Steel fabricators who weld long square hollow sections to flat plate now run one seam, then the other. The first pass pulls the section out of line, and the second has to chase it. They need a dual-torch rail welding carriage: a powered carriage that travels beside the work and makes both bottom seams in one pass.

One person sets it up on bare steel plate or a steel bench, without drilling. Clamps occupy the strip beside the section. Longer seams are made by joining rails. At the end of a run the carriage must stop and put out both arcs by itself, then be pushed back by hand. Each arc switches separately. Torches come out without tools for cleaning, and their current must stay out of the running gear. Spatter and grinding dust are normal. The owner's fitters do the repairs, so wearing parts must come off singly and bearings be standard.

It takes the owner's 200 A MIG torches (neck 13 mm, hose 21 mm) and 24 V power unit (20 mm six-pin screw-lock plug, also carrying the triggers).

The maker builds welding equipment, with general machining, sheet-metal work, fabrication and electronics assembly, and regular suppliers of castings, mouldings, extrusions, gears, heat treatment and finishes.

| Target | Value |
|---|---|
| Volume | 200 sets a year |
| Sections | 50 to 100 mm square |
| Rail centre to section centre | at least 350 mm |
| Run on one rail | at least 900 mm |
| Longest piece carried | 1.4 m |
| Travel speed | 150 to 800 mm/min |
| Pull, hoses dragging | 250 N |
| Torches | 2 kg each; hoses add 40 N at their support |
| Fine setting per torch, across and in height | at least 35 mm |
| Nozzle angle from level | 30 to 60° |
| Full set, one rail and torches | 25 kg |
| Supply | 24 V, 30 W |

**Design reasoning**

**1. The overhang is the governing load**

The torches hang about 400 mm from the rail's centre. They tip it with 4 kg × 9.81 × 0.40 m = 16 N m. The hoses add 40 N × 0.35 m = 14 N m, and I estimate 15 N m for heads and boom. That makes 45 N m, which can arise anywhere along the rail.

**2. A steel strip on a box tube**

A bare strip is the lightest rail, but it twists. Midway between feet 378 mm apart, 45 N m would turn a 130 × 2 mm strip by 0.15 rad, which drops the torches about 60 mm. I screw the strip to an 80 × 40 × 3 mm aluminium tube. Its torsion constant is about 427,000 mm⁴ against the strip's 350, so the tube's twist moves the torches about 0.15 mm. The strip's edges, 25 mm outside the tube, bend as well; that has to be worked out before release.

The strip is tempered spring steel, because the rollers run on its edges. It is 1,203 mm long, exactly 169 drive pitches, with half a slot at each end to carry the pitch over a joint. A dowelled fish plate, 120 mm wide, supports both running edges there. The tubes stop 28 mm short of the joint, so they need a splice of their own unless a sum shows the fish plate stiff enough.

**3. Switchable magnets hold it down**

Clamps need a plate edge within reach, and bolts need holes. Four bought magnetic bases need neither. Their 100 mm length lies across the rail, so each holds 1,200 N over a half-width of 50 mm, or 60 N m; together they hold 240 N m. Lengthwise, one base alone would hold 30 N m, too little for the 45 N m. The tube shares the load out among them, and their knobs face away from the work and its clamps. An adjustable leg carries a wheel that can run on top of the section and take part of the overhang.

**4. Four grooved rollers, two adjustable**

The rollers grip the strip's edges from both sides, so they resist lift as well as weight. The tipping moment puts 45 / 0.13 = 346 N on each edge. The front roller on the torch side carries the most, because the torches hang ahead. The rollers are case-hardened 16MnCr5, each on two 626 bearings. The pair away from the torches hangs in eccentric bushes of 0.75 mm, which take up play and wear.

**5. The strip is also the rack**

A friction wheel pulling 250 N at a coefficient of 0.15 would need 1,670 N of pressure. A separate rack is another long part to align. Instead, slots of 12 × 4 mm are cut in the strip and a ten-tooth wheel enters them.

- **Speed:** 600 rpm through a 24:1 worm and 38:19 spur gears gives 12.5 rpm at the wheel, or 890 mm/min.
- **Torque:** 250 N at a radius of 11.3 mm is 2.8 N m. Through 48:1, at an assumed 40% efficiency, the motor gives 0.15 N m of its rated 0.32.
- **Shaft:** the driver limits the current to 0.94 A, about 380 N of pull. With the wheel overhung 17.5 mm, the 8 mm shaft then bends at 380 N × 17.5 mm / 50.3 mm³ = 132 MPa.
- **Holding:** the worm's lead angle is 4°, so it should hold without a brake.

The worm has its own two bearings, and the motor's keyed shaft slides in its bore free of thrust. Since the worm holds, the carriage cannot be pushed while it is in gear. A lever moves the spur pinion 8 mm along its shaft, 1 mm clear of the 7 mm wide gear.

**6. Stopping before the end**

A block under the carriage meets an aluminium stop at either end of the rail, with every roller still 20 mm inside the strip. Two microswitches are set to open 0.5 mm earlier, which is 38 ms at 800 mm/min. Whether the drive stops within that is to be tested. Each cuts its own direction and both arcs. Their slots allow ±1 mm, because such switches scatter too much for fixed holes.

**7. Two torches abreast over a tall section**

The boom is a 30 mm T-slot profile, and the torch posts slide along it to suit the section's width. Apart from the guide leg, the lowest parts above the work are the posts and cross slides, 114 mm up, which clear a 100 mm section by 14 mm. The leg's slot lifts its wheel to 110 mm, so that it can run on top of that section too. A slot ending 10 mm higher would leave only 0.3 mm, and a rolled section may be oversize by more.

Each head crosses two like slides on one brass saddle, with two 8 mm hardened rods and an M8 screw per slide. The travel is 78 − 5 − 33 = 40 mm, at 1.25 mm a turn, and the thread locks itself. On the outer head the torch hangs 109 mm from the cross slide: 2.1 N m, or 97 N on each rod and about 35 MPa at mid-span from the torch alone.

The inner head is the outer one turned half round, on a 65 mm arm that brings both nozzles level along the seam. This keeps slides, saddles and rods common to both heads.

**8. Holding and insulating the torches**

The stem turns in a slit block, squeezed by a knob. A hardened pin limits it to 90°. A torch's centre of mass about 110 mm out needs 2.2 N m; I estimate that the clamp holds 5.

The neck lies between vee jaws. Three turns of a knob free the swing bolt, and the jaw folds away. A phenolic bush, 2 mm thick round the stem's spigot, keeps welding current out of slides and rollers.

**9. Hoses, leads and controls**

Both hoses are tied to a mast above the boom. At the mast's root hole, 40 N × 163 mm / 363 mm³ = 18 MPa from the hoses' weight. Their drag bends it the thin way: if all 250 N came through it, 250 N × 131 mm / 66 mm³ = 496 MPa, past the yield of 6061-T6. Mast and upright must be made stronger or stayed along the rail. By friction alone, one M8 screw would have to hold the mast's angle against 6.5 N m, and one M6 screw the hose plate's against 3.1. A slip would drop the hoses on lit torches, so a dowel beside each screw fixes the angle, which can't be adjusted. The mast's 4 mm dowel stands 9 mm from its screw and takes 6.5 N m / 9 mm = 720 N, about 57 MPa in shear.

The control box has a speed knob, a direction switch, one switch per arc and a power switch that cuts drive and triggers. The limit switches' lead runs partly in a deck slot. No two plugs on the board are alike.

**Making, at 200 sets a year**

- **Strip, splice plate, covers, box ends and panel:** laser cut. The strip's edges are then broken, since rollers and drive wheel run on them.
- **Deck, boom, posts, box and slide channels:** sawn from aluminium extrusions, whose grooves take the nuts, boards and panel.
- **Drive housing, roller bars, mounts and clamps:** milled from 6061. I pass over castings, because each would need its own tool for a few hundred pieces. Each shaft's bearing seats are bored in line from one side of the housing.
- **Shafts, rollers, stems and screws:** turned. The spur gears are hobbed, and the worm's flanks hardened and polished.
- **Bought:** gear motor, bronze worm wheel, bearings, magnetic bases, switches, connectors, knobs and brackets.

**Assembly and service**

1. Screw the strip to the tube, then fit the splice and fish plates.
2. Join the deck profiles and fit both roller bars.
3. Build the pinion shaft in the open and slide it into the housing. Turn the worm into mesh, set the housing on its dowels, and fit the motor.
4. Plug board, panel and rear plate together before sliding board and panel into the box.
5. Set the carriage on the rail, fit the rollers, and turn the eccentrics until it stops rocking.
6. Fit the stops and set both switches with a 0.5 mm feeler.
7. Add pillars and magnets, then boom, handle, heads and torches.

Each roller comes off with one axle. The drive wheel comes off once the carriage is off the rail and the drive bar is unscrewed from the deck. All bearings are standard sizes. A limit switch must be set again whenever it has been removed.

**Check against the brief**

| Target | Verdict |
|---|---|
| 200 sets a year | Met: no casting or moulding tools, but the deck's two sections, the box and the slide channel need extrusion dies |
| Sections 50 to 100 mm | Met with rail and section on one level: over a 100 mm section, 14 mm clear under posts and slides, and 10 mm under the raised guide wheel, less any plate that lifts only the section |
| Centre distance 350 mm | Met: 402 mm; but the inner head's lock knob passes about 33 mm above the plate, and its nozzle lower, so the buyer must still give the clamps' height |
| Run 900 mm | Met: 1,036 mm between the switches |
| Longest piece 1.4 m | Met: 1,252 mm over the joint plates |
| 150 to 800 mm/min | Top met: 890; steadiness at 150 to be tested |
| Pull 250 N | Met by calculation: the current limit allows about 380 N |
| Torch and hose loads | Calculated stresses low, except in the mast under hose drag, and on clean, thick plate one base alone holds 60 N m against 45; hold-down and post brackets to be tested |
| Fine setting 35 mm | Met: 40 mm on both axes |
| Nozzle 30 to 60° | Met: 0 to 90° |
| 25 kg | To be tested: the budget is 19 kg, but rail with feet (12), carriage (8) and two 2 kg torches add up to about 24 |
| 24 V, 30 W | Met: 1.1 A at most, 26 W; the panel has the 20 mm six-pin socket, but the owner's pin order is still to be asked |

**Other weak spots, still open**

- Paint, scale or thin plate weakens the magnets. The hardest case is the end of travel, where the carriage stands over the first foot. Until that is tested, the guide wheel should bear on the work. The buyer has yet to name the thinnest plate, which may call for stronger bases.
- The slides have no seals, so spatter must be wiped off their rods until wipers or covers are added.

design.py (build123d, millimetres) builds the pieces and their assembly, and ends with product, the parts list, where each made piece names the folder of its shop programs. Part 1 of 4:

FILE: design.py
"""Twin-torch welding carriage on a slotted strip rail. x runs along the boom, y along the rail, z up."""
import math
from collections import defaultdict
from functools import cache

from build123d import *


# ---------------------------------------------------------------- standard sizes
PITCH = {2: 0.4, 3: 0.5, 4: 0.7, 5: 0.8, 6: 1, 8: 1.25}  # ISO 261 coarse threads
CORE = {2: 1.6, 3: 2.5, 4: 3.3, 5: 4.2, 6: 5, 8: 6.8}  # tap drills
CLEAR = {2: 2.4, 3: 3.4, 4: 4.5, 5: 5.5, 6: 6.6, 8: 9}  # ISO 273 clearance holes
SINK = {3: 6.9, 5: 11.4, 6: 13.6}  # countersinks for ISO 10642
POINT, JIG_POINT = 0.182, 0.3  # points of 140 and 118 degree drills, in diameters
LEAD_IN, PRESS, SLIP, SEAT_PRESS = 0.3, 0.02, 0.02, 0.01  # chamfer on reamed mouths; interference and clearance of dowels; interference of bearing rings (M7)
BEARINGS = {"626": (6, 10.2, 19, 6), "688": (8, 10.6, 16, 5), "F688": (8, 10.6, 16, 5), "6001": (12, 17.1, 28, 8), "6802": (15, 17.9, 24, 5)}  # bore, inner ring, outside, width
JOURNAL_PRESS, SHIM = 0.005, 0.5  # journals k5; shim rings DIN 988
KEY, KEY_SEAT, KEY_TOP, KEY_SLIDING = 2, 2.8, 5, 2.04  # DIN 6885 key 2 x 2 on a shaft of 8: floor and roof from the axis; a sliding hub's keyway D10
BIG_KEY, BIG_KEY_SEAT, BIG_KEY_TOP = 4, 3.5, 7.8  # the same for 4 x 4 on a shaft of 12
SLOT, SLOT_LIP, SLOT_ROOM, SLOT_FLOOR, SLOT_DEEP = 6.2, 3, 11.2, 7, 9.2  # T-slot for slot 6 nuts
PROFILE, PROFILE_BORE, PROFILE_CORNER = 30, 5, 10.2

# ---------------------------------------------------------------- rail
RAIL_MODULE, RAIL_FLANK, RAIL_PITCHES = 2.5, 25, 169
RAIL_PITCH = math.pi * RAIL_MODULE * math.cos(math.radians(RAIL_FLANK))  # square-cut slots roll on the wheel's base circle
RAIL_L = RAIL_PITCHES * RAIL_PITCH  # the 1.2 m rail of the set
RAIL_W, RAIL_T, RAIL_TOP, RAIL_START = 130, 2, 110, -164
RACK_X, RACK_SLOT = 50, (12, 4)
ROW_FIRST, ROW_STEP, ROW_COUNT, ROW_HALF = 48, 63, 18, 27.5
ROWS = [ROW_FIRST + ROW_STEP * k for k in range(ROW_COUNT)]
FOOT_ROWS = [ROWS[k] for k in (0, 6, 12, 17)]
RAIL_EASE = (0.5, 1.5)  # lead-in at the strip's corners
SPINE_W, SPINE_H, SPINE_WALL, SPINE_CORNER, SPINE_SHORT = 80, 40, 3, 0.5, 28  # box tube that shares the boom's moment among the feet; the rail lies straight on a bench
SPLICE, SPLICE_HALF, SPLICE_END = (64, 46, 1.5), 23, 13
FISH, FISH_GROOVE = (120, 52, 8), (13, 2.5)  # it carries both running edges across a joint; its groove passes the drive wheel's teeth
FISH_DOWEL, FISH_HOLE, FISH_DOWELS, FISH_SCREW = 5, 5.1, [(-37, -19), (37, -19)], (38, -7)  # from the strip's far end
FISH_SLOT = 6.5  # the dowel beside the rack locates the strip; the other lies in a slot, and only keeps it from turning
CLIP, CLIP_AT, CLIP_SCREWS = (16, 44, 2), (-52, -3), [(-52, -19), (-52, -7)]  # holds down the next strip's edge, which the idle rollers lift
FOOT, FOOT_THREAD, FOOT_SWITCH = (50, 100, 55), 12, (30, 14, 90)  # switchable magnetic base, its length across the rail; its knob's diameter, height and swing, on the end away from the work
RAIL_UNDER = RAIL_TOP - RAIL_T
PILLAR_D, PILLAR_HOLE, PILLAR_PLAY, PILLAR_RELIEF = 36, 25, 0.1, 0.5  # its end is the tube's only seat; the lower wall steadies its shank, and clears its collar
PILLAR_L, PILLAR_COLLAR = RAIL_UNDER - SPINE_WALL - FOOT[2], RAIL_UNDER - SPINE_H - PILLAR_RELIEF - FOOT[2]

# ---------------------------------------------------------------- deck and rollers
DECK_X, DECK_L, DECK_T, DECK_TOP, DECK_SLOT = -102, 270, 15, 140, 10
DECK_UNDER = DECK_TOP - DECK_T
FRONT_DECK = (-28, 28, [0], [-15, 15])  # edges, slots above, slots below
REAR_DECK = (28, 110, [55, 83], [37, 101])
DECK_TONGUE = (3, 5)  # tongue and groove between the two profiles
ROLLER_D, ROLLER_ROOT, ROLLER_H, ROLLER_PLAY = 28, 23, 14, 0.04
ROLLER_GROOVE, ROLLER_MOUTH = (2.1, 2.4), 1  # at its root and under its chamfers: the flanks touch the strip at the root, where they roll
ROLLER_WEB, ROLLER_SPACER = 1.9, 2  # the axle clamps the inner rings and leaves the balls free
ROLLER_X, ROLLER_Y = (RAIL_W + ROLLER_ROOT) / 2, (-22, 104)
ROLLER_Z = RAIL_TOP - RAIL_T / 2
BAR_Y, BAR_T, BAR_SCREW_X = (-31, 113), 7, 93  # a key reaches the screws past the rollers
BOSS_D, ROLLER_TOP = 10, ROLLER_Z + ROLLER_H / 2
IDLE_X, IDLE_T, IDLE_SCREW_X = (-92, -52), 8, (-60, -84)
ECCENTRIC, ECCENTRIC_D, ECCENTRIC_FLANGE = 0.75, 12, (15, 1.5)
AXLE_HEAD, AXLE_FLATS, AXLE_THREAD = (12, 4), 10, 8.5

# ---------------------------------------------------------------- ends of travel: a block under the idle bar carries two switches, which meet a stop at either end of the spine
TRAVEL = (RAIL_START + 20 - ROLLER_Y[0], round(RAIL_START + RAIL_L) - 20 - ROLLER_Y[1])
LIMIT_X, LIMIT_Y, LIMIT_L, LIMIT_LOW, LIMIT_BOLTS, LIMIT_LEAD = (-78, -68), REAR_DECK[3][0], 60, 79, 12, (5, 7)
SWITCH, SWITCH_BELOW, SWITCH_PITCH, SWITCH_LUGS, SWITCH_LUG_L = (19.8, 10.2, 6.4), 2.9, 9.5, (-8, 0.8, 8), 6.4  # subminiature microswitch 20 x 10
SWITCH_HINGE, SWITCH_LEVER, SWITCH_BUTTON = (-8.6, 7.6), (16, 3.6, 12.5), (-2.5, 2)
SWITCH_Z, SWITCH_SET, SWITCH_ADJUST = 90, 8.6, 1  # its holes lie so far behind the block's end, and slide so far each way in slots
SWITCH_RECESS, SWITCH_WASHER = (6, 5), (2.2, 5, 0.3)  # width and depth of the room for each screw's head; washer ISO 7089 M2
LEAD_BUSH = (4.3, 8)  # a nylon sleeve, shut in between block and deck, lines the lead's hole in the bar
END_STOP, END_STOP_Z, END_STOP_SCREWS = (33, 20, 16), 78, 5

# ---------------------------------------------------------------- travel drive
SHAFT_D, SHAFT_Y = 8, 59
WHEEL_TEETH, WHEEL_SHIFT, WHEEL_W, WHEEL_HUB = 10, -0.2, 10, (17, 20)
WHEEL_R = RAIL_PITCH * WHEEL_TEETH / (2 * math.pi)
WHEEL_X = RACK_X - WHEEL_W / 2
WHEEL_Z = RAIL_TOP - 0.5 + WHEEL_R
SPUR_MODULE, GEAR_TEETH, PINION_TEETH, SPUR_W, SPUR_X, BACKLASH = 1.25, 38, 19, 7, 85, 0.12
GEAR_HUB, PINION_HUB, PINION_LEAD = (16, 13.5), (14, 12), 1
UPPER_Z = WHEEL_Z + SPUR_MODULE * (GEAR_TEETH + PINION_TEETH) / 2
# 250 N of pull put 1.4 N m on the worm wheel: 120 N of thrust on the worm's own bearings, and 210 MPa on the throated bronze flanks (DIN 3996)
WORM_MODULE, WORM_D, WORM_TEETH, WORM_WHEEL_W, WORM_WHEEL_D, WORM_WHEEL_HUB = 1, 14, 24, 8, 26.6, (20, 15.5)
WORM_LEAD, WORM_WHEEL_R = math.pi * WORM_MODULE, WORM_MODULE * WORM_TEETH / 2
WORM_TIP, WORM_ROOT, WORM_COLLAR, WORM_NECK = WORM_D + 2 * WORM_MODULE, WORM_D - 2.5 * WORM_MODULE, 17.5, 10.5
WORM_Z = (6, 11, 14.5, 19.5, 32, 34.5, 39.5)  # from the motor's face: journal, collar, relief, thread, neck, journal, end
WORM_FLOOR, WORM_BACKLASH, WORM_ROOM = 0.7, 0.08, 21  # width of the groove's floor; the wheel's backlash; the bore round the worm
MOTOR_X, MOTOR_Y, MOTOR_Z = 126, SHAFT_Y + WORM_D / 2 + WORM_WHEEL_R, 182
MOTOR_D, MOTOR_L, MOTOR_PCD, MOTOR_BOSS, MOTOR_RPM = 36, (26, 57, 12), 28, (22, 2.5), 600  # gearbox, motor, encoder
MOTOR_SHAFT, MOTOR_KEY = 16, (10, 6)  # the keyed shaft slides in the worm's bore and takes no thrust
CRADLE_X, CRADLE_Y, CRADLE_LOW, CRADLE_EAR, CRADLE_WALL = (66, 108), (29, 89), 94, (15, 138), 9
GEAR_ROOM, GEAR_COVER_T = 26, 1.5
LOWER_END = CRADLE_X[1] + 4
HOUSING_X, HOUSING_Y, HOUSING_TOP, HOUSING_WALL, HOUSING_FLOOR = (62, 150), (40, 100), 180, 9, 1.8
HOUSING_BOLTS, HOUSING_SUNK = [(69, REAR_DECK[2][1]), (102, REAR_DECK[2][1])], 8
HOUSING_SCREWS = [(135, 44), (145.5, 92)]
DRIVE_DOWELS = [(x, 92) for x in (CRADLE_X[0] + CRADLE_WALL / 2, CRADLE_X[1] - CRADLE_WALL / 2)]  # through drive bar, deck and housing: they keep the spur gears in line
FRONT_SCREWS, FRONT_HOLES, TOP_HOLE = [(68.5, 147.5), (145, 173)], [(x, 158) for x in (84, 107, 146)], (72, 49)  # x and z on the housing's front; x and y on its top
END_COVER_T, END_COVER_EAR, END_FLOAT = 1.5, 13, 0.1
END_SHIMS = ((15, 21), (22, 30))  # each lies in a recess under its cover, and stops an outer ring
PARTITION_X, PINION_COLLAR, WINDOW_DEEP = 110.5, 16, 7  # a sealed bearing shuts the worm's greased room off from the spur gears and their window
PINION_KEY_X, WORM_KEY_X, WHEEL_KEY_X, GEAR_KEY_X = 96, 131.5, 52, 91.5
SPRING_D, SPRING_WIRE, SPRING_FREE, SPRING_COILS = 16.8, 1.1, 27, 3  # 11 N in mesh, 21 N released
SPRING_X = (SPUR_X + SPUR_W, PARTITION_X)
CAM_AT, CAM_D, CAM_HEAD, CAM_Z, CAM_TOP, CAM_THROW, CAM_REST, CAM_SWING = (86, 64), 20, 16, 172.5, 197, 5, 225, 140
CAM_KEEPER, CAM_PIN_Z, CAM_SLOT_Z, LEVER_Z, LEVER_L, LEVER_D, LEVER_SEAT = (93.5, 51.5), 162, 167.5, 189.5, 32, 7, 11
DETENT_Z, DETENT_GAP, DIMPLE = 175.75, 0.1, 2.4  # a ball holds the lever at both ends, with 3.7 N at its tip
PLUNGER, PLUNGER_BALL, PLUNGER_STROKE = (5, 12), 3, 0.9
RELEASE = 8  # how far the cam slides the pinion
SLEEVE_D, SLEEVE_BORE, SLEEVE_SPIGOT, SLEEVE_TOP, SLEEVE_FOOT_H, GLAND_Z = 42, 37, 40, 288, 25, 280
SLEEVE_FOOT_R, SLEEVE_SCREWS, SLEEVE_SUNK, SLEEVE_LOCK = 22, [(19, -16.5), (19, 16.5), (-17.5, 17.5)], 4.5, (13, 7)
FOOT_SPIGOT = (36, 4)  # it centres the motor over the worm and takes the upward thrust
SLEEVE_MOUTH, SLEEVE_END = MOTOR_Z - HOUSING_TOP + 0.5, 2.5
SLEEVE_NECK, SLEEVE_STEP = 30, 267  # the bore narrows round the encoder, which leaves the gland a thick wall

# ---------------------------------------------------------------- control box
BOX_X, BOX_Y, BOX_W, BOX_H, BOX_L, BOX_WALL, BOX_FLANGE, END_T = 11, 42, 50, 52, 157, 2.5, 37, 1.5
BOX_PORTS = [(x, z) for x in (-21, 21) for z in (4.5, 44.5)]
BOX_SCREWS = [(x, y - BOX_Y) for x in (-31, 31) for y in (FRONT_DECK[2][0], REAR_DECK[2][1])]
PANEL, PANEL_Z = (46.4, BOX_L - 0.4, 1.5), 49
BOARD, BOARD_Z = (44.4, BOX_L - 0.6, 1.6), 11
SOCKET_AT, LAMPS_AT, POT_AT = (1, 52), [(-9, 19), (-10, 33)], (0, 2)
TOGGLES = {"direction": (0, -21), "left arc": (-11, -44), "right arc": (11, -44), "power": (0, -65)}
LOOP_Z = (22.5, 31)  # the leads' service loops lie between board and panel
OUTLET_Z, GROMMET_AT, GROMMET = 33, (11, 24), (3, 5, 8, 1.5)  # the limit switches' lead enters by the grommet (bore, hole, flange and its thickness)
PLUG_PITCH = {"XH": 2.5, "PH": 2}  # JST series, for 3 A and 2 A; no two plugs share both series and pin count, so each lead fits only its own
BOARD_PLUGS = {"J1": (0, 58, 6, "XH"), "J2": (-7.5, 70, 6, "PH"), "J3": (0, -46, 12, "XH"), "J4": (-8, -66, 2, "XH"), "J6": (11, 66, 4, "XH")}  # x, y, pins, series
GUARD_L, GUARD_Y, GUARD_Z, GUARD_T, GUARD_CURL, GUARD_SCREWS = 106, -24, (26, 80), 1.5, (1.5, 240), (35, 45)

# ---------------------------------------------------------------- boom, handle, mast and guide leg
BOOM_X, BOOM_L, BOOM_BOLTS = 76, 490, (88, 128)
BOOM_TOP = DECK_TOP + PROFILE
POST_L, POST_HOLE = 185, 20
BRACKET, BRACKET_WALL, BRACKET_RIB, BRACKET_HOLE, NUT_HALF = (28, 30, 32), 4, 3, 22, 8.5
HANDLE_X, HANDLE_Z, HANDLE_FOOT, HANDLE_FOOT_HOLES = 241, 397, (60, 24, 8), 20
UPRIGHT, UPRIGHT_TOP, UPRIGHT_SEAT = 16, 412, 2  # it stands in a groove of the foot and cannot twist
GRIP_D, GRIP_CORE, GRIP_L, CAP_D, CAP_T = 30, 22, 89, 43, 9
MAST, MAST_ANGLE, MAST_HOLE = (168, 20, 6), 49, 131
MAST_PLATE, MAST_PLATE_TILT, MAST_PLATE_HOLES = (88, 30, 3), 6, (0, 39, 66)
MAST_DOWEL, PLATE_DOWEL = (-7.5, -5), 12  # from the mast's two screws, along and across it: they fix the angles of mast and hose plate
SAMPLE, SAMPLE_X, SAMPLE_Y, SAMPLE_L = 20, 402, -190, 620
LEG, LEG_Z, LEG_SLOT, LEG_FORK = (18, 10, 181), 23, (42, 168), (8.4, 17)  # the slot lifts the wheel 10 clear of a section of 100
GUIDE_D, GUIDE_W = 18, 8  # the wheel at the leg's foot

# ---------------------------------------------------------------- heads
SLIDE_W, SLIDE_T, SLIDE_L, SLIDE_WALL, TONGUE, PLATE_T = 40, 22, 78, 3, 2.5, 12
SADDLE, SLIDE_GAP, NUT_L, OIL_HOLE = 33, 3, 18, (2.5, 15)
SLIDE_ENDS = (TONGUE + SADDLE / 2, SLIDE_L - TONGUE - SADDLE / 2)
CROSS = SLIDE_T + SLIDE_GAP  # between the two screws of a head
ROD_D, ROD_HALF, ROD_SEAT, ROD_THREAD, ROD_DRAW = 8, 11, 3, 8, 0.6  # the rods stop short in the end plate, so that its screws clamp the channel
FEED_Z = (16, 72, 106)  # the feed screw's tip, end of thread and end
MOUNT_L, ARM_W, ARM_L, MOUNT_KEY = 38, 35, 65, (6, 10, 2, 13)  # width, length, height and place of the keys in the post's slot
SWIVEL_Y, SWIVEL_H, SWIVEL_PAD, STEM_DROP, PINCH, SLIT = (-17, 25), 41, 2, 20, (13, 34), 1.5
HINGE_CUT = (11, 17)  # root and level of the cut that lets the swivel's jaw spring
STOP_Y, STOP_R, STOP_D, STOP_L, STOP_LEAD = -10, 12, 6, 16, 1.2  # the stem's stop pin, ISO 8734
STEM_D, STEM_SPIGOT, STEM_L, BUSH_FLANGE = 16, (12, 20), 69, (19, 5)
CLAMP_U, CLAMP_W, CLAMP_T, CLAMP_VEE, CLAMP_BOLT, CLAMP_PINCH = (-20, 16), 42, 24, 5.5, (6, 15.5), (-14, 8)
EYE, EYE_SLOT, EYE_PIN, SWING_Z = (12, 6), 6.4, (5, 20), 17  # eye bolts DIN 444 M5: the jaw hinges on one, and the other swings out of its fork
EYE_DEEP = CLAMP_W / 2 - CLAMP_BOLT[1] + EYE[0] / 2 + 0.5
JAW_U, JAW_T, JAW_FORK, JAW_SEAT = (-4, 16), 12, 11, (14.5, 1)  # the knob's hub sits in the seat, which keeps the bolt in the fork
HEEL_BOLT, SWING_BOLTS = 35, {"right": 50, "left": 65}
NECK_D, NECK, NOZZLE, NOZZLE_BEND, GRIP_BEND, TORCH_GRIP_L = 13, (-30, 46), (16, 73), 24, 9, 137
SPRING_GUARD, BALL_JOINT = (120, 38, 27), 6  # radius and angle of its bend, diameter; the straight after its ball
NECK_OUT = NECK_D / math.sqrt(2) - CLAMP_VEE  # the neck's axis from the clamp's face
TORCH_Y, HOSE_D, PLUG_L = -165, 21, (55, 145)
# side, post's x, height of the cross slide, saddle's x, foot of the height slide, slope of the neck
HEADS = {"right": (1, 449, 136, 499, 109, 51), "left": (-1, 349, 134, 298, 88, 55)}

X, Y, Z = Vector(1, 0, 0), Vector(0, 1, 0), Vector(0, 0, 1)
LOW = (Align.CENTER, Align.CENTER, Align.MIN)
FEATURES = {}  # for each piece: its solid before drilling, its holes, its turned profile or its section


# ================================================================ features
def block(xs, ys, zs, mode=Mode.ADD):
    with Locations((sum(xs) / 2, sum(ys) / 2, sum(zs) / 2)):
        Box(abs(xs[1] - xs[0]), abs(ys[1] - ys[0]), abs(zs[1] - zs[0]), mode=mode)


def both(size):
    return (-size / 2, size / 2)


def oblong(xs, ys, radius, mode=Mode.ADD):
    """A rectangle with round corners, in the open sketch."""
    with Locations((sum(xs) / 2, sum(ys) / 2)):
        RectangleRounded(xs[1] - xs[0], ys[1] - ys[0], radius, mode=mode)


def turn(p, profile):
    """Revolves a list of (diameter, z) about z."""
    p.profile = profile
    revolve(Face(Wire.make_polygon([(d / 2, 0, z) for d, z in profile])), Axis.Z)


def hole(p, points, way, d, depth, blind=False, tap=None, ream=False, point=POINT, bore=None, sink=None):
    """Holes from points along way. tap: (size, depth); bore: a counterbore (diameter, depth); sink: a countersink's diameter."""
    if not hasattr(p, "holes"):
        p.blank, p.holes = p.part, []
    side = [(0, 0)]
    if bore:
        side += [(bore[0], 0), (bore[0], bore[1])]
    top, mouth = (bore[1] if bore else 0), (tap[0] if tap else d)
    if sink or ream:
        sink = sink or d + 2 * LEAD_IN
        side += [(sink, top), (mouth, top + (sink - mouth) / 2)]
    else:
        side += [(mouth, top)]
    if tap and tap[1] < depth:
        side += [(mouth, tap[1]), (d, tap[1]), (d, depth)]
    else:
        side += [(mouth, depth)]
    side += [(0, depth + (point * d if blind else 0))]
    cutter = Solid.revolve(Face(Wire.make_polygon([(a / 2, 0, b) for a, b in side])), 360, Axis.Z)
    with Locations(*[Plane(origin=at, z_dir=way) for at in points]):
        add(cutter, mode=Mode.SUBTRACT)
    p.holes.append(dict(points=[Vector(at) for at in points], way=Vector(way), d=d, depth=depth, blind=blind, tap=tap, ream=ream, bore=bore, sink=sink))


def tapped(p, points, way, size, depth, through=False, **more):
    hole(p, points, way, CORE[size], depth + (0 if through else 3 * PITCH[size]), not through, (size, depth), **more)


def seat(p, at, way, d, depth, fine=True):
    """A flat-bottomed bore. A fine one has a lead-in, and is finished with the boring head."""
    hole(p, [at], way, d, depth, blind=True, point=0, sink=d + 1 if fine else None)
    p.holes[-1].update(flat=True, fine=fine)


def done(p, threads=()):
    """Notes what the shop needs to know of the piece, and gives its solid. threads: outside ones, (size, from z, to z)."""
    FEATURES[id(p.part)] = dict(part=p.part, blank=getattr(p, "blank", p.part), holes=getattr(p, "holes", []), profile=getattr(p, "profile", None), section=getattr(p, "section", None), threads=threads)
    return p.part


def threads_of(part):
    noted = FEATURES[id(part)]
    inside = [{"male": False, "d": h["tap"][0], "pitch": PITCH[h["tap"][0]], "from": tuple(at + h["way"] * (h["bore"][1] if h["bore"] else 0)), "to": tuple(at + h["way"] * h["tap"][1])} for h in noted["holes"] if h["tap"] for at in h["points"]]
    return inside + [thread(True, size, PITCH[size], a, b) for size, a, b in noted["threads"]]


def thread(male, d, pitch, z0, z1):
    return {"male": male, "d": d, "pitch": pitch, "from": [0, 0, z0], "to": [0, 0, z1]}


def t_slot(deep=SLOT_DEEP, mouth=SLOT, lip=SLOT_LIP, room=SLOT_ROOM, floor=SLOT_FLOOR):
    """Cuts a T-slot down from the origin of the open sketch."""
    half = [(mouth / 2, 1), (mouth / 2, -lip), (room / 2, -lip), (room / 2, -deep + (room - floor) * 0.66), (floor / 2, -deep)]
    Polygon(*[(-x, y) for x, y in half], *half[::-1], align=None, mode=Mode.SUBTRACT)


def involute_teeth(module, teeth, shift=0.0, backlash=BACKLASH, flank=20):
    """The face of a gear, with a tooth on +x."""
    r, alpha = module * teeth / 2, math.radians(flank)
    base, root, tip = r * math.cos(alpha), r + module * (shift - 1.25), r + module * (1 + shift)
    inv = lambda a: math.tan(a) - a
    half = (math.pi * module / 2 + 2 * shift * module * math.tan(alpha) - backlash) / (2 * r) + inv(alpha)
    start = max(base, root + 0.3 * module)
    side = [(q, half - inv(math.acos(base / q))) for q in (start + (tip - start) * (k / 5) ** 1.5 for k in range(6))]
    foot = min(side[0][1] + 0.2 * module / root, 0.92 * math.pi / teeth)
    at = lambda q, a: Vector(q * math.cos(a), q * math.sin(a))
    edges = []
    for k in range(teeth):
        c, step = 2 * math.pi * k / teeth, 2 * math.pi / teeth
        for way in (-1, 1):
            edges.append(Edge.make_spline([at(q, c + way * a) for q, a in side]))
            knee = (root + 0.3 * module, side[0][1])
            if start > knee[0] + 1e-6:
                edges.append(Edge.make_line(at(knee[0], c + way * knee[1]), at(start, c + way * knee[1])))
            edges.append(Edge.make_line(at(root, c + way * foot), at(knee[0], c + way * knee[1])))
        edges.append(Edge.make_three_point_arc(at(tip, c - side[-1][1]), at(tip, c), at(tip, c + side[-1][1])))
        edges.append(Edge.make_three_point_arc(at(root, c + foot), at(root, c + step / 2), at(root, c + step - foot)))
    return Face(Wire.combine(edges)[0])


def keyway(zs, width=KEY, top=KEY_TOP):
    block((0, top), both(width), zs, Mode.SUBTRACT)


def key_seats(places, width=KEY, floor=KEY_SEAT):
    """Keyways on +x of a shaft along z, each (middle, length)."""
    for z, length in places:
        with BuildSketch(Plane(origin=(floor, 0, z), x_dir=Z, z_dir=X)) as slot:
            SlotOverall(length, width)
        extrude(slot.sketch, amount=SHAFT_D, dir=X, mode=Mode.SUBTRACT)


# ================================================================ rail
ROW_HOLES = [(x, y) for y in ROWS for x in (-ROW_HALF, ROW_HALF)]
SPLICE_HOLES = [(x, y) for y in (SPLICE_END, RAIL_L - SPLICE_END) for x in (-SPLICE_HALF, SPLICE_HALF)]


@cache
def make_rail_strip():
    half, (across, along) = RAIL_W / 2, RAIL_EASE
    edge = [(half - across, 0), (half, along), (half, RAIL_L - along), (half - across, RAIL_L)]
    with BuildPart() as p:
        with BuildSketch():
            Polygon(*edge, *[(-x, y) for x, y in edge[::-1]], align=None)
            with Locations(*[(RACK_X, k * RAIL_PITCH) for k in range(RAIL_PITCHES + 1)]):  # half a slot at each end carries the pitch over a joint
                RectangleRounded(*RACK_SLOT, 0.5, mode=Mode.SUBTRACT)
            with Locations(*ROW_HOLES, *SPLICE_HOLES, *[(x, RAIL_L + y) for x, y in CLIP_SCREWS + [FISH_SCREW]]):
                Circle(CLEAR[5] / 2, mode=Mode.SUBTRACT)
            with Locations(*[(0, y) for y in FOOT_ROWS]):
                Circle(CLEAR[8] / 2, mode=Mode.SUBTRACT)
            with Locations(Pos(0, RAIL_L) * Pos(FISH_DOWELS[0])):
                SlotOverall(FISH_SLOT, FISH_HOLE, mode=Mode.SUBTRACT)
            with Locations(Pos(0, RAIL_L) * Pos(FISH_DOWELS[1])):
                Circle(FISH_HOLE / 2, mode=Mode.SUBTRACT)
            SlotCenterToCenter(2 * SPLICE_END + 2, FISH_HOLE, rotation=90, mode=Mode.SUBTRACT)  # slides over the dowel of the rail before
        extrude(amount=RAIL_T)
    return done(p)


END_STOP_Y = (TRAVEL[0] + LIMIT_Y - (LIMIT_L + END_STOP[1]) / 2, TRAVEL[1] + LIMIT_Y + (LIMIT_L + END_STOP[1]) / 2)


@cache
def make_rail_spine():
    with BuildPart() as p:
        with BuildSketch(Plane.XZ.offset(-SPINE_SHORT)):
            with Locations((0, -SPINE_H / 2)):
                RectangleRounded(SPINE_W, SPINE_H, SPINE_CORNER)
                Rectangle(SPINE_W - 2 * SPINE_WALL, SPINE_H - 2 * SPINE_WALL, mode=Mode.SUBTRACT)
        extrude(amount=round(RAIL_L) - 2 * SPINE_SHORT, dir=Y)
        tapped(p, ROW_HOLES, -Z, 5, SPINE_WALL, through=True)
        hole(p, [(0, y) for y in FOOT_ROWS], -Z, CLEAR[8], SPINE_WALL)
        hole(p, [(0, y, -SPINE_H) for y in FOOT_ROWS], Z, PILLAR_HOLE, SPINE_WALL)
        tapped(p, [(-SPINE_W / 2, y - RAIL_START + k * END_STOP_SCREWS, END_STOP_Z - RAIL_UNDER) for y in END_STOP_Y for k in (-1, 1)], X, 4, SPINE_WALL, through=True)
    return done(p)


@cache
def make_splice_plate():
    with BuildPart() as p:
        with BuildSketch():
            RectangleRounded(*SPLICE[:2], 2)
            with GridLocations(2 * SPLICE_HALF, 2 * SPLICE_END, 2, 2):
                Circle(CLEAR[5] / 2, mode=Mode.SUBTRACT)
        extrude(amount=SPLICE[2])
    return done(p)


FISH_PINS = FISH_DOWELS + [(0, SPLICE_END)]


@cache
def make_fish_plate():
    """Its top lies on z = 0, with the joint on y = 0. The next rail's splice plate screws into it."""
    w, length, t = FISH
    with BuildPart() as p:
        with BuildSketch():
            RectangleRounded(w, length, 2)
        extrude(amount=-t)
        block([RACK_X + x for x in both(FISH_GROOVE[0])], both(length), (-FISH_GROOVE[1], 0), Mode.SUBTRACT)
        tapped(p, [(x, y) for x in (-SPLICE_HALF, SPLICE_HALF) for y in (-SPLICE_END, SPLICE_END)] + CLIP_SCREWS + [FISH_SCREW], -Z, 5, t, through=True)
        hole(p, FISH_PINS, -Z, FISH_DOWEL - PRESS, t, ream=True)
    return done(p)


@cache
def make_joint_clip():
    with BuildPart() as p:
        with BuildSketch():
            with Locations(CLIP_AT):
                RectangleRounded(*CLIP[:2], 3)
            with Locations(*CLIP_SCREWS):
                Circle(CLEAR[5] / 2, mode=Mode.SUBTRACT)
        extrude(amount=CLIP[2])
    return done(p)


@cache
def make_end_stop():
    """It stands out from the spine's side along z, and comes off where another rail is joined."""
    out, w, high = END_STOP
    with BuildPart() as p:
        Box(w, high, out, align=LOW)
        hole(p, [(k * END_STOP_SCREWS, 0, out) for k in (-1, 1)], -Z, CLEAR[4], out, bore=(7.5, 4.5))
    return done(p)


@cache
def make_foot_pillar():
    """The foot's screw clamps strip, top wall, pillar and base in one solid stack."""
    shank, collar, top = PILLAR_HOLE - PILLAR_PLAY, PILLAR_COLLAR, PILLAR_L
    with BuildPart() as p:
        turn(p, [(0, 0), (PILLAR_D - 1, 0), (PILLAR_D, 0.5), (PILLAR_D, collar - 0.5), (PILLAR_D - 1, collar), (shank, collar), (shank, top - 0.8), (shank - 1.6, top), (0, top)])
        hole(p, [(0, 0, top)], -Z, CLEAR[8], top)
    return done(p)


# ================================================================ deck and rollers, in the carriage's coordinates
def deck_section(y0, y1, above, below):
    (deep, high), seam, middle = DECK_TONGUE, REAR_DECK[0], DECK_TOP - DECK_T / 2
    with BuildSketch() as s:
        oblong((y0, y1), (DECK_UNDER, DECK_TOP), 1)
        with Locations(*[(y, DECK_TOP) for y in above], *[Pos(y, DECK_UNDER) * Rot(0, 0, 180) for y in below]):
            t_slot(DECK_SLOT)
        with Locations((seam, middle)):
            if y0 == seam:
                RectangleRounded(2 * deep, high, 1)
            else:
                RectangleRounded(2 * deep + 0.6, high + 0.2, 0.5, mode=Mode.SUBTRACT)
    return s.sketch


@cache
def make_front_deck():
    section = deck_section(*FRONT_DECK)
    with BuildPart() as p:
        p.section = section
        extrude(Plane.YZ.offset(DECK_X) * section, amount=DECK_L, dir=X)
    return done(p)


WHEEL_POCKET = ((WHEEL_X - 4, LOWER_END + 3), (SHAFT_Y - 15.5, SHAFT_Y + 15.5), 4)
GEAR_POCKET = ((SPUR_X - 4, SPUR_X + SPUR_W + 3), (SHAFT_Y - GEAR_ROOM - 1.5, SHAFT_Y + GEAR_ROOM + 1.5), 3.5)
GEAR_WINDOW = (GEAR_POCKET[0], (SHAFT_Y - 19, SHAFT_Y + 19), 3.5)
POCKET_ROOF = DECK_TOP - 1.5


@cache
def make_rear_deck():
    section = deck_section(*REAR_DECK)
    with BuildPart() as p:
        p.section = section
        extrude(Plane.YZ.offset(DECK_X) * section, amount=DECK_L, dir=X)
        with BuildSketch(Plane.XY.offset(DECK_UNDER)):  # room for the drive wheel and its gear
            oblong(*WHEEL_POCKET)
            oblong(*GEAR_POCKET)
        extrude(amount=POCKET_ROOF - DECK_UNDER, mode=Mode.SUBTRACT)
        with BuildSketch(Plane.XY.offset(DECK_UNDER)):
            oblong(*GEAR_WINDOW)
        extrude(amount=DECK_T, mode=Mode.SUBTRACT)
        hole(p, [(*at, DECK_UNDER) for at in HOUSING_SCREWS], Z, CLEAR[4], DECK_T)
        hole(p, [(*at, DECK_UNDER) for at in DRIVE_DOWELS], Z, 4 - PRESS, DECK_T, ream=True)
    return done(p)


BAR_LOW, IDLE_LOW = DECK_UNDER - BAR_T, DECK_UNDER - IDLE_T
IDLE_SCREWS = [(IDLE_SCREW_X[k], y) for k, y in zip((0, 1, 1, 0), FRONT_DECK[3] + REAR_DECK[3])]
BUSHES = [(-ROLLER_X, ROLLER_Y[0] + ECCENTRIC), (-ROLLER_X, ROLLER_Y[1] - ECCENTRIC)]
BUSH_LOCK_Z, LIMIT_MIDDLE = IDLE_LOW + 3.3, sum(LIMIT_X) / 2
DRIVE_SCREWS = FRONT_DECK[3] + REAR_DECK[3][1:]
CRADLE_SCREW = (CRADLE_X[1] - CRADLE_WALL / 2, REAR_DECK[3][0])
COVER_SCREWS = [(CRADLE_X[0] + CRADLE_WALL / 2, CRADLE_Y[0] + 6), (CRADLE_SCREW[0], CRADLE_Y[1] - 6)]


@cache
def make_roller_bar():
    """The idle side's bar. Its rollers hang in eccentric bushes, which set screws lock from the outside."""
    flange, t = ECCENTRIC_FLANGE
    with BuildPart() as p:
        with BuildSketch(Plane.XY.offset(IDLE_LOW)):
            oblong(IDLE_X, BAR_Y, 3)
        extrude(amount=IDLE_T)
        hole(p, [(*at, DECK_UNDER) for at in BUSHES], -Z, ECCENTRIC_D, IDLE_T, ream=True, bore=(flange + 0.5, t + 0.1))
        hole(p, [(*at, IDLE_LOW) for at in IDLE_SCREWS], Z, CLEAR[5], IDLE_T, sink=SINK[5])
        tapped(p, [(LIMIT_MIDDLE, LIMIT_Y + k * LIMIT_BOLTS, IDLE_LOW) for k in (-1, 1)], Z, 5, IDLE_T, through=True)
        hole(p, [(LIMIT_MIDDLE, LIMIT_Y, IDLE_LOW)], Z, LEAD_BUSH[1] + 0.1, IDLE_T)
        tapped(p, [(IDLE_X[0], y, BUSH_LOCK_Z) for _, y in BUSHES], X, 4, -ROLLER_X - ECCENTRIC_D / 2 - IDLE_X[0] + 0.5, through=True)
    return done(p)


@cache
def make_eccentric_bush():
    """It hangs by its flange from z = 0, with the axle's thread on +x. The axle's head turns it."""
    (flange, t), d, under = ECCENTRIC_FLANGE, ECCENTRIC_D - 0.04, IDLE_LOW - DECK_UNDER
    end = ROLLER_TOP - DECK_UNDER
    with BuildPart() as p:
        turn(p, [(0, end), (d, end), (d, -t - 0.1), (flange, -t - 0.1), (flange, -0.1), (0, -0.1)])
        with BuildSketch(Plane.XY.offset(end)):  # a boss that bears on the inner ring alone
            Circle(ECCENTRIC_D)
            with Locations((ECCENTRIC, 0)):
                Circle(BOSS_D / 2, mode=Mode.SUBTRACT)
        extrude(amount=under - end, mode=Mode.SUBTRACT)
        tapped(p, [(ECCENTRIC, 0, end)], Z, 6, -0.1 - end, through=True)
    return done(p)


SWITCH_Y = LIMIT_L / 2 - SWITCH_SET
SWITCH_SCREWS = [(LIMIT_Y + k * SWITCH_Y, SWITCH_Z + z) for k in (-1, 1) for z in both(SWITCH_PITCH)]


@cache
def make_limit_block():
    """Its ends meet the end stops, and the switches are set in its slots from the outside. Their lead rises in its groove into the deck's slot."""
    wide, deep = LIMIT_LEAD
    with BuildPart() as p:
        block(LIMIT_X, [LIMIT_Y + y for y in both(LIMIT_L)], (LIMIT_LOW, IDLE_LOW))
        block((LIMIT_X[1] - deep, LIMIT_X[1]), [LIMIT_Y + y for y in both(wide)], (LIMIT_LOW, IDLE_LOW), Mode.SUBTRACT)
        for width, depth in (SWITCH_RECESS, (CLEAR[2], LIMIT_X[1] - LIMIT_X[0])):
            with BuildSketch(Plane.YZ.offset(LIMIT_X[0])):
                with Locations(*SWITCH_SCREWS):
                    SlotCenterToCenter(2 * SWITCH_ADJUST, width)
            extrude(amount=depth, mode=Mode.SUBTRACT)
        hole(p, [(LIMIT_MIDDLE, LIMIT_Y + k * LIMIT_BOLTS, LIMIT_LOW) for k in (-1, 1)], Z, CLEAR[5], IDLE_LOW - LIMIT_LOW)
    return done(p)


@cache
def make_drive_bar():
    """The torch side's roller bar, with the cradle of the wheel shaft. Its ears fill the deck's pocket, and keep spatter from the spur gears."""
    ear, top = CRADLE_EAR
    with BuildPart() as p:
        with BuildSketch(Plane.XY.offset(BAR_LOW)):
            oblong(CRADLE_X, BAR_Y, 3)
        extrude(amount=BAR_T)
        with BuildSketch(Plane.XY.offset(CRADLE_LOW)):
            oblong(CRADLE_X, CRADLE_Y, 3)
        extrude(amount=BAR_LOW - CRADLE_LOW)
        block(CRADLE_X, (SHAFT_Y - ear, SHAFT_Y + ear), (DECK_UNDER, top))
        with BuildSketch(Plane.XY.offset(CRADLE_LOW)):
            oblong((CRADLE_X[0] + CRADLE_WALL, CRADLE_X[1] - CRADLE_WALL), (SHAFT_Y - GEAR_ROOM, SHAFT_Y + GEAR_ROOM), 6.5)
        extrude(amount=top - CRADLE_LOW, mode=Mode.SUBTRACT)
        with Locations(*[(ROLLER_X, y, ROLLER_TOP) for y in ROLLER_Y]):
            Cylinder(BOSS_D / 2, BAR_LOW - ROLLER_TOP, align=LOW)
        tapped(p, [(ROLLER_X, y, ROLLER_TOP) for y in ROLLER_Y], Z, 6, DECK_UNDER - ROLLER_TOP, through=True)
        hole(p, [(*at, DECK_UNDER) for at in DRIVE_DOWELS], -Z, 4 + SLIP, BAR_T, ream=True)
        hole(p, [(BAR_SCREW_X, y, BAR_LOW) for y in DRIVE_SCREWS], Z, CLEAR[5], BAR_T, sink=SINK[5])
        hole(p, [(*CRADLE_SCREW, CRADLE_LOW)], Z, CLEAR[5], DECK_UNDER - CRADLE_LOW)
        tapped(p, [(*at, CRADLE_LOW) for at in COVER_SCREWS], Z, 3, 7.5)
        hole(p, [(CRADLE_X[1], SHAFT_Y, WHEEL_Z)], -X, BEARINGS["F688"][2] - SEAT_PRESS, CRADLE_X[1] - CRADLE_X[0], ream=True)
    return done(p)


@cache
def make_gear_cover():
    """Shuts the cradle against fingers and spatter; a notch clears the cradle's screw."""
    with BuildPart() as p:
        with BuildSketch(Plane.XY.offset(CRADLE_LOW - GEAR_COVER_T)):
            oblong(CRADLE_X, CRADLE_Y, 3)
            oblong((CRADLE_X[1] - CRADLE_WALL - 0.3, CRADLE_X[1] + 5), (CRADLE_Y[0] - 5, CRADLE_SCREW[1] + 5), 4, Mode.SUBTRACT)
            with Locations(*COVER_SCREWS):
                Circle(CLEAR[3] / 2, mode=Mode.SUBTRACT)
        extrude(amount=GEAR_COVER_T)
    return done(p)


ROLLER_FLANK = [(ROLLER_D, ROLLER_GROOVE[1] / 2 + ROLLER_MOUTH), (ROLLER_D - 2 * ROLLER_MOUTH, ROLLER_GROOVE[1] / 2), (ROLLER_ROOT - ROLLER_PLAY, ROLLER_GROOVE[0] / 2)]


@cache
def make_roller():
    bore, h = BEARINGS["626"][2] - SEAT_PRESS, ROLLER_H / 2
    half = [(16, ROLLER_WEB / 2), (bore, ROLLER_WEB / 2), (bore, h - 0.4), (bore + 0.8, h), (ROLLER_D - 2, h), (ROLLER_D, h - 1), *ROLLER_FLANK]
    with BuildPart() as p:
        turn(p, half + [(d, -z) for d, z in half[::-1]])
    return done(p)


@cache
def make_roller_axle():
    d, h, end = *AXLE_HEAD, ROLLER_H + AXLE_THREAD
    with BuildPart() as p:
        turn(p, [(0, -h - 1), (d - 1, -h - 1), (d, -h - 0.5), (d, -1), (9.5, -1), (9.5, 0), (6, 0), (6, end - 0.7), (4.6, end), (0, end)])
        with BuildSketch(Plane.XY.offset(-1)):  # hexagon for a socket driver
            Circle(d)
            RegularPolygon(AXLE_FLATS / 2, 6, major_radius=False, mode=Mode.SUBTRACT)
        extrude(amount=-h, mode=Mode.SUBTRACT)
    return done(p, [(6, ROLLER_H - 0.5, end)])


@cache
def make_roller_spacer():
    with BuildPart() as p:
        turn(p, [(0, 0), (10, 0), (10, ROLLER_SPACER), (0, ROLLER_SPACER)])
        hole(p, [(0, 0, ROLLER_SPACER)], -Z, 6.2, ROLLER_SPACER)
    return done(p)


# ================================================================ travel drive
def toothed(module, teeth, shift, width, hub, nose=None, set_screw=None, flank=20, lead=0):
    """A keyed spur gear: the rim from z = 0, then its hub, whose nose bears on a bearing's inner ring. One that slides into mesh has a lead on its teeth."""
    face, tip, (d, end) = involute_teeth(module, teeth, shift, flank=flank), module * (teeth + 2 + 2 * shift), hub
    first = [(tip - 4 * lead, 0), (tip, lead)] if lead else [(tip, 0)]
    last = [(d, end - 1), (nose, end - 1), (nose, end)] if nose else [(d, end - 0.5), (d - 1, end)]
    with BuildPart() as p:
        turn(p, [(0, 0), *first, (tip, width), (d, width), *last, (0, end)])
        Cylinder(module * teeth, width, align=LOW, mode=Mode.SUBTRACT)
        extrude(face, amount=width, dir=Z)
        if lead:
            revolve(Face(Wire.make_polygon([(tip / 2 - 2 * lead, 0, 0), (tip / 2 + 2 * lead, 0, 0), (tip / 2 + 2 * lead, 0, 2 * lead)])), Axis.Z, mode=Mode.SUBTRACT)
        keyway((0, end), KEY_SLIDING if lead else KEY)
        hole(p, [(0, 0, end)], -Z, SHAFT_D, end, ream=True)
        if set_screw:
            tapped(p, [(-d / 2, 0, set_screw)], X, 4, (d - SHAFT_D) / 2 + 1, through=True)
    return done(p)


WHEEL_SCREW, GEAR_SCREW = WHEEL_W + 4.5, SPUR_W + 3.2


@cache
def make_drive_wheel():
    return toothed(RAIL_MODULE, WHEEL_TEETH, WHEEL_SHIFT, WHEEL_W, WHEEL_HUB, nose=11, set_screw=WHEEL_SCREW, flank=RAIL_FLANK)


@cache
def make_spur_gear():
    return toothed(SPUR_MODULE, GEAR_TEETH, 0, SPUR_W, GEAR_HUB, set_screw=GEAR_SCREW)


@cache
def make_sliding_pinion():
    return toothed(SPUR_MODULE, PINION_TEETH, 0, SPUR_W, PINION_HUB, lead=PINION_LEAD)


WORM_START = WORM_Z[4] + WORM_LEAD / 2  # where the middle of the groove passes +x
WORM_JOURNALS = (BEARINGS["6802"][0] + 0.01, BEARINGS["688"][0] - 0.01)  # m5 and g6
WORM_KEYWAY = (WORM_Z[0], MOTOR_KEY[0] + MOTOR_KEY[1] / 2 + 0.5)


@cache
def make_worm():
    """It runs between two ball bearings, each of which takes the thrust one way."""
    (top, collar, relief, start, neck, tail, end), (upper, lower), waist = WORM_Z, WORM_JOURNALS, WORM_ROOT - 0.3
    deep = (WORM_TIP - WORM_ROOT) / 2 + 0.2
    wide = WORM_FLOOR / 2 + deep * math.tan(math.radians(20))
    groove = Face(Wire.make_polygon([(WORM_ROOT / 2, 0, -WORM_FLOOR / 2), (WORM_ROOT / 2 + deep, 0, -wide), (WORM_ROOT / 2 + deep, 0, wide), (WORM_ROOT / 2, 0, WORM_FLOOR / 2)]))
    one_turn = Solid.sweep(groove, Wire([Edge.make_helix(WORM_LEAD, WORM_LEAD, WORM_D / 2)]), is_frenet=True)
    with BuildPart() as p:
        turn(p, [(0, top), (upper - 1, top), (upper, top + 0.5), (upper, collar), (WORM_COLLAR, collar), (WORM_COLLAR, relief), (waist, relief), (waist, start), (WORM_TIP, start), (WORM_TIP, neck - 1), (WORM_TIP - 2, neck),
                 (WORM_NECK, neck), (WORM_NECK, tail), (lower, tail), (lower, end - 0.5), (lower - 1, end), (0, end)])
        for k in range(1, 6):
            add(Pos(0, 0, WORM_START - k * WORM_LEAD) * one_turn, mode=Mode.SUBTRACT)
        keyway(WORM_KEYWAY, KEY_SLIDING)
        hole(p, [(0, 0, top)], Z, SHAFT_D, MOTOR_SHAFT - top + 1.5, blind=True, ream=True)
    return done(p)


CLIP_X = CRADLE_X[1] + 1
WHEEL_SHAFT_KEYS = [(WHEEL_KEY_X, 10), (GEAR_KEY_X, 10)]
LEFT_BEARING_X, RIGHT_BEARING_X = HOUSING_X[0] + SHIM + END_FLOAT, MOTOR_X + WORM_WHEEL_HUB[1]
SPACER_X, PINION_COLLAR_X = LEFT_BEARING_X + BEARINGS["626"][3], (PARTITION_X + BEARINGS["6001"][3], MOTOR_X - WORM_WHEEL_W / 2)


@cache
def make_wheel_shaft():
    """Its z is the carriage's x."""
    d = SHAFT_D - 0.01
    with BuildPart() as p:
        turn(p, [(0, WHEEL_X), (d - 1, WHEEL_X), (d, WHEEL_X + 0.5), (d, CLIP_X), (7.6, CLIP_X), (7.6, CLIP_X + 0.9), (d, CLIP_X + 0.9), (d, LOWER_END - 0.5), (d - 1, LOWER_END), (0, LOWER_END)])  # groove for DIN 471 8
        key_seats(WHEEL_SHAFT_KEYS)
    return done(p)


@cache
def make_pinion_shaft():
    """Its z is the carriage's x. All that it carries is threaded on from the ends, up to the collar, before it goes into the housing."""
    (big, _, _, wide), a, d, step = BEARINGS["6001"], LEFT_BEARING_X, SHAFT_D - 0.04, PARTITION_X - 1
    small, big, b, collar = BEARINGS["626"][0] + JOURNAL_PRESS, big + JOURNAL_PRESS, RIGHT_BEARING_X + wide, PINION_COLLAR_X
    with BuildPart() as p:
        turn(p, [(0, a), (small - 1, a), (small, a + 0.5), (small, SPACER_X), (d - 0.6, SPACER_X), (d, SPACER_X + 0.3), (d, step), (big - 1, step), (big, step + 0.5), (big, collar[0]),
                 (PINION_COLLAR, collar[0]), (PINION_COLLAR, collar[1]), (big, collar[1]), (big, b - 0.5), (big - 1, b), (0, b)])
        key_seats([(PINION_KEY_X, 20)])
        key_seats([(WORM_KEY_X, 16)], BIG_KEY, BIG_KEY_SEAT)
    return done(p)


@cache
def make_pinion_spacer():
    """The spring holds the pinion against it, in mesh."""
    with BuildPart() as p:
        turn(p, [(0, 0), (10, 0), (10, SPUR_X - SPACER_X), (0, SPUR_X - SPACER_X)])
        hole(p, [(0, 0, SPUR_X - SPACER_X)], -Z, SHAFT_D + 0.1, SPUR_X - SPACER_X)
    return done(p)


@cache
def make_clutch_spring():
    with BuildPart() as p:
        with BuildSketch():
            Circle(SPRING_D / 2)
            Circle(SPRING_D / 2 - SPRING_WIRE, mode=Mode.SUBTRACT)
        extrude(amount=SPRING_X[1] - SPRING_X[0])
    return done(p)


MOTOR_HOLES = [(MOTOR_PCD / 2 * math.cos(a), MOTOR_PCD / 2 * math.sin(a)) for a in (math.radians(90 * k - 45) for k in range(4))]

END_COVER_SCREWS = [(SHAFT_Y + k * END_COVER_EAR, UPPER_Z + k * END_COVER_EAR) for k in (-1, 1)]
HOUSING_WINDOW = ((SPUR_X - 3, SPUR_X + SPUR_W + 3), (SHAFT_Y - 17, SHAFT_Y + 17), 4.5)


@cache
def make_drive_housing():
    """One block, bored along both shafts. The worm's room is shut by its blind floor, the partition bearing, an end cover and the sleeve's foot."""
    (a, b), (front, rear), worm = HOUSING_X, HOUSING_Y, (MOTOR_X, MOTOR_Y)
    spigot_z, room_z, tail_z, shoulder_z = HOUSING_TOP - FOOT_SPIGOT[1], MOTOR_Z - WORM_Z[1] - 0.5, MOTOR_Z - WORM_Z[5] - 0.5, MOTOR_Z - WORM_Z[6]
    with BuildPart() as p:
        with BuildSketch(Plane.XY.offset(DECK_TOP)):
            oblong(HOUSING_X, HOUSING_Y, 1)
        extrude(amount=HOUSING_TOP - DECK_TOP)
        with BuildSketch(Plane.XY.offset(DECK_TOP)):  # the spur gear reaches up through this window
            oblong(*HOUSING_WINDOW)
        extrude(amount=WINDOW_DEEP, mode=Mode.SUBTRACT)
        with Locations((*worm, spigot_z)):
            Cylinder(FOOT_SPIGOT[0] / 2, HOUSING_TOP, align=LOW, mode=Mode.SUBTRACT)
        with Locations((*CAM_AT, CAM_Z)):
            Cylinder(CAM_D / 2, HOUSING_TOP, align=LOW, mode=Mode.SUBTRACT)
        with BuildSketch(Plane.XY.offset(CAM_SLOT_Z)):  # the cam's pin stops at both ends of this slot
            SlotArc(Edge.make_circle(CAM_THROW, Plane(CAM_AT), CAM_REST + 1, CAM_REST + CAM_SWING - 1), 4.2)
        extrude(amount=CAM_Z - CAM_SLOT_Z, mode=Mode.SUBTRACT)
        seat(p, (*worm, spigot_z), -Z, BEARINGS["6802"][2], spigot_z - room_z)
        seat(p, (*worm, room_z), -Z, WORM_ROOM, room_z - tail_z, fine=False)
        seat(p, (*worm, tail_z), -Z, BEARINGS["688"][2] - SEAT_PRESS, tail_z - shoulder_z)
        seat(p, (*worm, shoulder_z), -Z, BEARINGS["688"][2] - 3, shoulder_z - DECK_TOP - HOUSING_FLOOR, fine=False)
        for x, way, (_, d) in zip(HOUSING_X, (X, -X), END_SHIMS):
            seat(p, (x, SHAFT_Y, UPPER_Z), way, d + 0.2, SHIM, fine=False)
        seat(p, (b - SHIM, SHAFT_Y, UPPER_Z), -X, BEARINGS["6001"][2], b - SHIM - a - HOUSING_WALL)
        hole(p, [(a + HOUSING_WALL, SHAFT_Y, UPPER_Z)], -X, BEARINGS["626"][2], HOUSING_WALL, ream=True)
        hole(p, [(*at, HOUSING_TOP) for at in HOUSING_BOLTS], -Z, CLEAR[5], HOUSING_TOP - DECK_TOP, bore=(9.5, HOUSING_SUNK))
        tapped(p, [(MOTOR_X + x, MOTOR_Y + y, HOUSING_TOP) for x, y in SLEEVE_SCREWS], -Z, 4, 5.6)
        tapped(p, [(*CAM_KEEPER, HOUSING_TOP)], -Z, 4, 6.5)
        hole(p, [(*TOP_HOLE, HOUSING_TOP)], -Z, 2.5, 5, blind=True)
        tapped(p, [(*at, DECK_TOP) for at in HOUSING_SCREWS], Z, 4, 6.2)
        hole(p, [(*at, DECK_TOP) for at in DRIVE_DOWELS], Z, 4 + SLIP, 9.5, blind=True, ream=True)
        tapped(p, [(b, *at) for at in END_COVER_SCREWS], -X, 3, 5.5)
        tapped(p, [(a, *at) for at in END_COVER_SCREWS], X, 3, 5.5)
        tapped(p, [(a, CAM_AT[1], DETENT_Z)], X, PLUNGER[0], CAM_AT[0] - CAM_D / 2 - a + 0.5, through=True)
        tapped(p, [(MOTOR_X, rear, UPPER_Z)], -Y, 5, rear - MOTOR_Y - WORM_ROOM / 2 + 0.5, through=True)  # grease goes straight on to the worm
        tapped(p, [(x, front, z) for x, z in FRONT_SCREWS], Y, 3, 9, bore=(6.5, 3))
        hole(p, [(x, front, z) for x, z in FRONT_HOLES], Y, 2, 2, blind=True)
    return done(p)


@cache
def make_end_cover():
    with BuildPart() as p:
        with BuildSketch():
            Circle(BEARINGS["6001"][2] / 2 + 2)
            SlotCenterToCenter(2 * math.sqrt(2) * END_COVER_EAR, 6.6, rotation=45)
            with Locations(*[(k * END_COVER_EAR, k * END_COVER_EAR) for k in (-1, 1)]):
                Circle(CLEAR[3] / 2, mode=Mode.SUBTRACT)
        extrude(amount=END_COVER_T)
    return done(p)


CAM_BODY = CAM_D - 0.06


@cache
def make_release_cam():
    """The pin's hole lies on +x. A washer over its shoulder keeps it in its seat."""
    d, top, shoulder = CAM_BODY, CAM_TOP - CAM_Z, HOUSING_TOP - CAM_Z - 0.1
    way, released = (Vector(math.cos(a), math.sin(a)) for a in (math.radians(180 - CAM_REST - swing) for swing in (0, CAM_SWING)))
    with BuildPart() as p:
        turn(p, [(0, 0), (d - 0.6, 0), (d, 0.3), (d, shoulder), (CAM_HEAD, shoulder), (CAM_HEAD, top - 1), (CAM_HEAD - 2, top), (0, top)])
        hole(p, [(CAM_THROW, 0, 0)], Z, 4 - PRESS, 8.5, blind=True, ream=True)
        hole(p, [way * (CAM_HEAD / 2) + Z * (LEVER_Z - CAM_Z)], -way, LEVER_D, LEVER_SEAT + 1, blind=True, ream=True, point=JIG_POINT)
        tapped(p, [(0, 0, top)], -Z, 4, CAM_TOP - LEVER_Z - LEVER_D / 2 + 0.7, through=True)
        for out in (way, released):
            hole(p, [out * (d / 2) + Z * (DETENT_Z - CAM_Z)], -out, 1.5, 1, blind=True, point=JIG_POINT, sink=DIMPLE)
    return done(p)


@cache
def make_release_lever():
    d, end = LEVER_D - 0.04, LEVER_L - CAM_HEAD / 2
    with BuildPart() as p:
        turn(p, [(0, -LEVER_SEAT), (d - 1, -LEVER_SEAT), (d, 0.5 - LEVER_SEAT), (d, end - 1), (d - 2, end), (0, end)])
    return done(p)


@cache
def make_sleeve_foot():
    """The motor is screwed to its floor from below."""
    r, floor, (spigot, deep), (x, z) = SLEEVE_FOOT_R, MOTOR_Z - HOUSING_TOP, FOOT_SPIGOT, SLEEVE_LOCK
    under = END_FLOAT - deep
    with BuildPart() as p:
        with BuildSketch():
            Circle(r)
            Rectangle(HOUSING_X[1] - MOTOR_X, 2 * r, align=(Align.MIN, Align.CENTER))
            Rectangle(r, r, align=(Align.MAX, Align.MIN))
        extrude(amount=SLEEVE_FOOT_H)
        with Locations((0, 0, under)):
            Cylinder(spigot / 2 - 0.02, -under, align=LOW)
        for d, level in ((SLEEVE_SPIGOT, floor), (MOTOR_BOSS[0] + 0.05, floor - MOTOR_BOSS[1] - 0.2), (MOTOR_BOSS[0] - 2, under)):
            with Locations((0, 0, level)):
                Cylinder(d / 2, SLEEVE_FOOT_H + deep, align=LOW, mode=Mode.SUBTRACT)
        hole(p, [(*at, SLEEVE_FOOT_H) for at in SLEEVE_SCREWS], -Z, CLEAR[4], SLEEVE_FOOT_H, bore=(7.5, SLEEVE_SUNK))
        hole(p, [(*at, under) for at in MOTOR_HOLES], Z, CLEAR[3], floor - under, sink=SINK[3])
        tapped(p, [(x, -r, z)], Y, 4, r - math.sqrt((SLEEVE_SPIGOT / 2) ** 2 - (x + 2) ** 2) + 0.2, through=True)
    return done(p)


GLAND_FLAT = SLEEVE_D / 2 - 0.7


@cache
def make_motor_sleeve():
    mouth, step, top, d = SLEEVE_MOUTH, SLEEVE_STEP - HOUSING_TOP, SLEEVE_TOP - HOUSING_TOP, SLEEVE_SPIGOT - 0.06
    with BuildPart() as p:
        turn(p, [(SLEEVE_BORE, mouth), (d - 1, mouth), (d, mouth + 1), (d, SLEEVE_FOOT_H), (SLEEVE_D, SLEEVE_FOOT_H), (SLEEVE_D, top - 0.6), (SLEEVE_D - 1.2, top), (0, top), (0, top - SLEEVE_END), (SLEEVE_NECK, top - SLEEVE_END), (SLEEVE_NECK, step), (SLEEVE_BORE, step)])
        block(both(SLEEVE_D), (GLAND_FLAT, SLEEVE_D), (GLAND_Z - HOUSING_TOP - 7, top), Mode.SUBTRACT)
        tapped(p, [(0, GLAND_FLAT, GLAND_Z - HOUSING_TOP)], -Y, 8, GLAND_FLAT - SLEEVE_NECK / 2 + 0.7, through=True)
    return done(p)


# ================================================================ control box: origin in the middle of its underside
@cache
def make_box_body():
    w, inner, ledge = BOX_W / 2, BOX_W / 2 - BOX_WALL, 18
    half = [(BOX_FLANGE, 0), (BOX_FLANGE, BOX_WALL), (w, BOX_WALL), (w, BOX_H), (22, BOX_H), (22, PANEL_Z + 1.8), (23.5, PANEL_Z + 1.8), (23.5, PANEL_Z), (ledge, PANEL_Z), (ledge, 41.5), (inner, 39),
            (inner, BOARD_Z + 3.4), (21, BOARD_Z + 3.4), (21, BOARD_Z + 1.9), (inner, BOARD_Z + 1.9), (inner, BOARD_Z), (21, BOARD_Z), (21, 8), (ledge, 7), (ledge, BOX_WALL)]
    with BuildPart() as p:
        with BuildSketch(Plane.XZ) as s:
            Polygon(*half, *[(-x, z) for x, z in half[::-1]], align=None)
        p.section = s.sketch_local
        extrude(amount=BOX_L / 2, both=True)
        for end in (-1, 1):
            tapped(p, [(x, end * BOX_L / 2, z) for x, z in BOX_PORTS], -end * Y, 3, 7.5)
        hole(p, [(*at, BOX_WALL) for at in BOX_SCREWS], -Z, CLEAR[4], BOX_WALL)
        tapped(p, [(-w, GUARD_Y + y, GUARD_SCREWS[1]) for y in (-GUARD_SCREWS[0], GUARD_SCREWS[0])], X, 3, w - ledge, through=True)
    return done(p)


def end_plate(outlet):
    with BuildPart() as p:
        with BuildSketch():
            oblong(both(BOX_W), (0.2, BOX_H), 2)
            with Locations(*BOX_PORTS):
                Circle(CLEAR[3] / 2, mode=Mode.SUBTRACT)
            if outlet:
                with Locations((0, OUTLET_Z)):
                    Circle(12.2 / 2, mode=Mode.SUBTRACT)  # GX12 socket
                with Locations((-GROMMET_AT[0], GROMMET_AT[1])):
                    Circle(GROMMET[1] / 2, mode=Mode.SUBTRACT)
        extrude(amount=END_T)
    return done(p)


@cache
def make_front_plate():
    return end_plate(False)


@cache
def make_rear_plate():
    return end_plate(True)
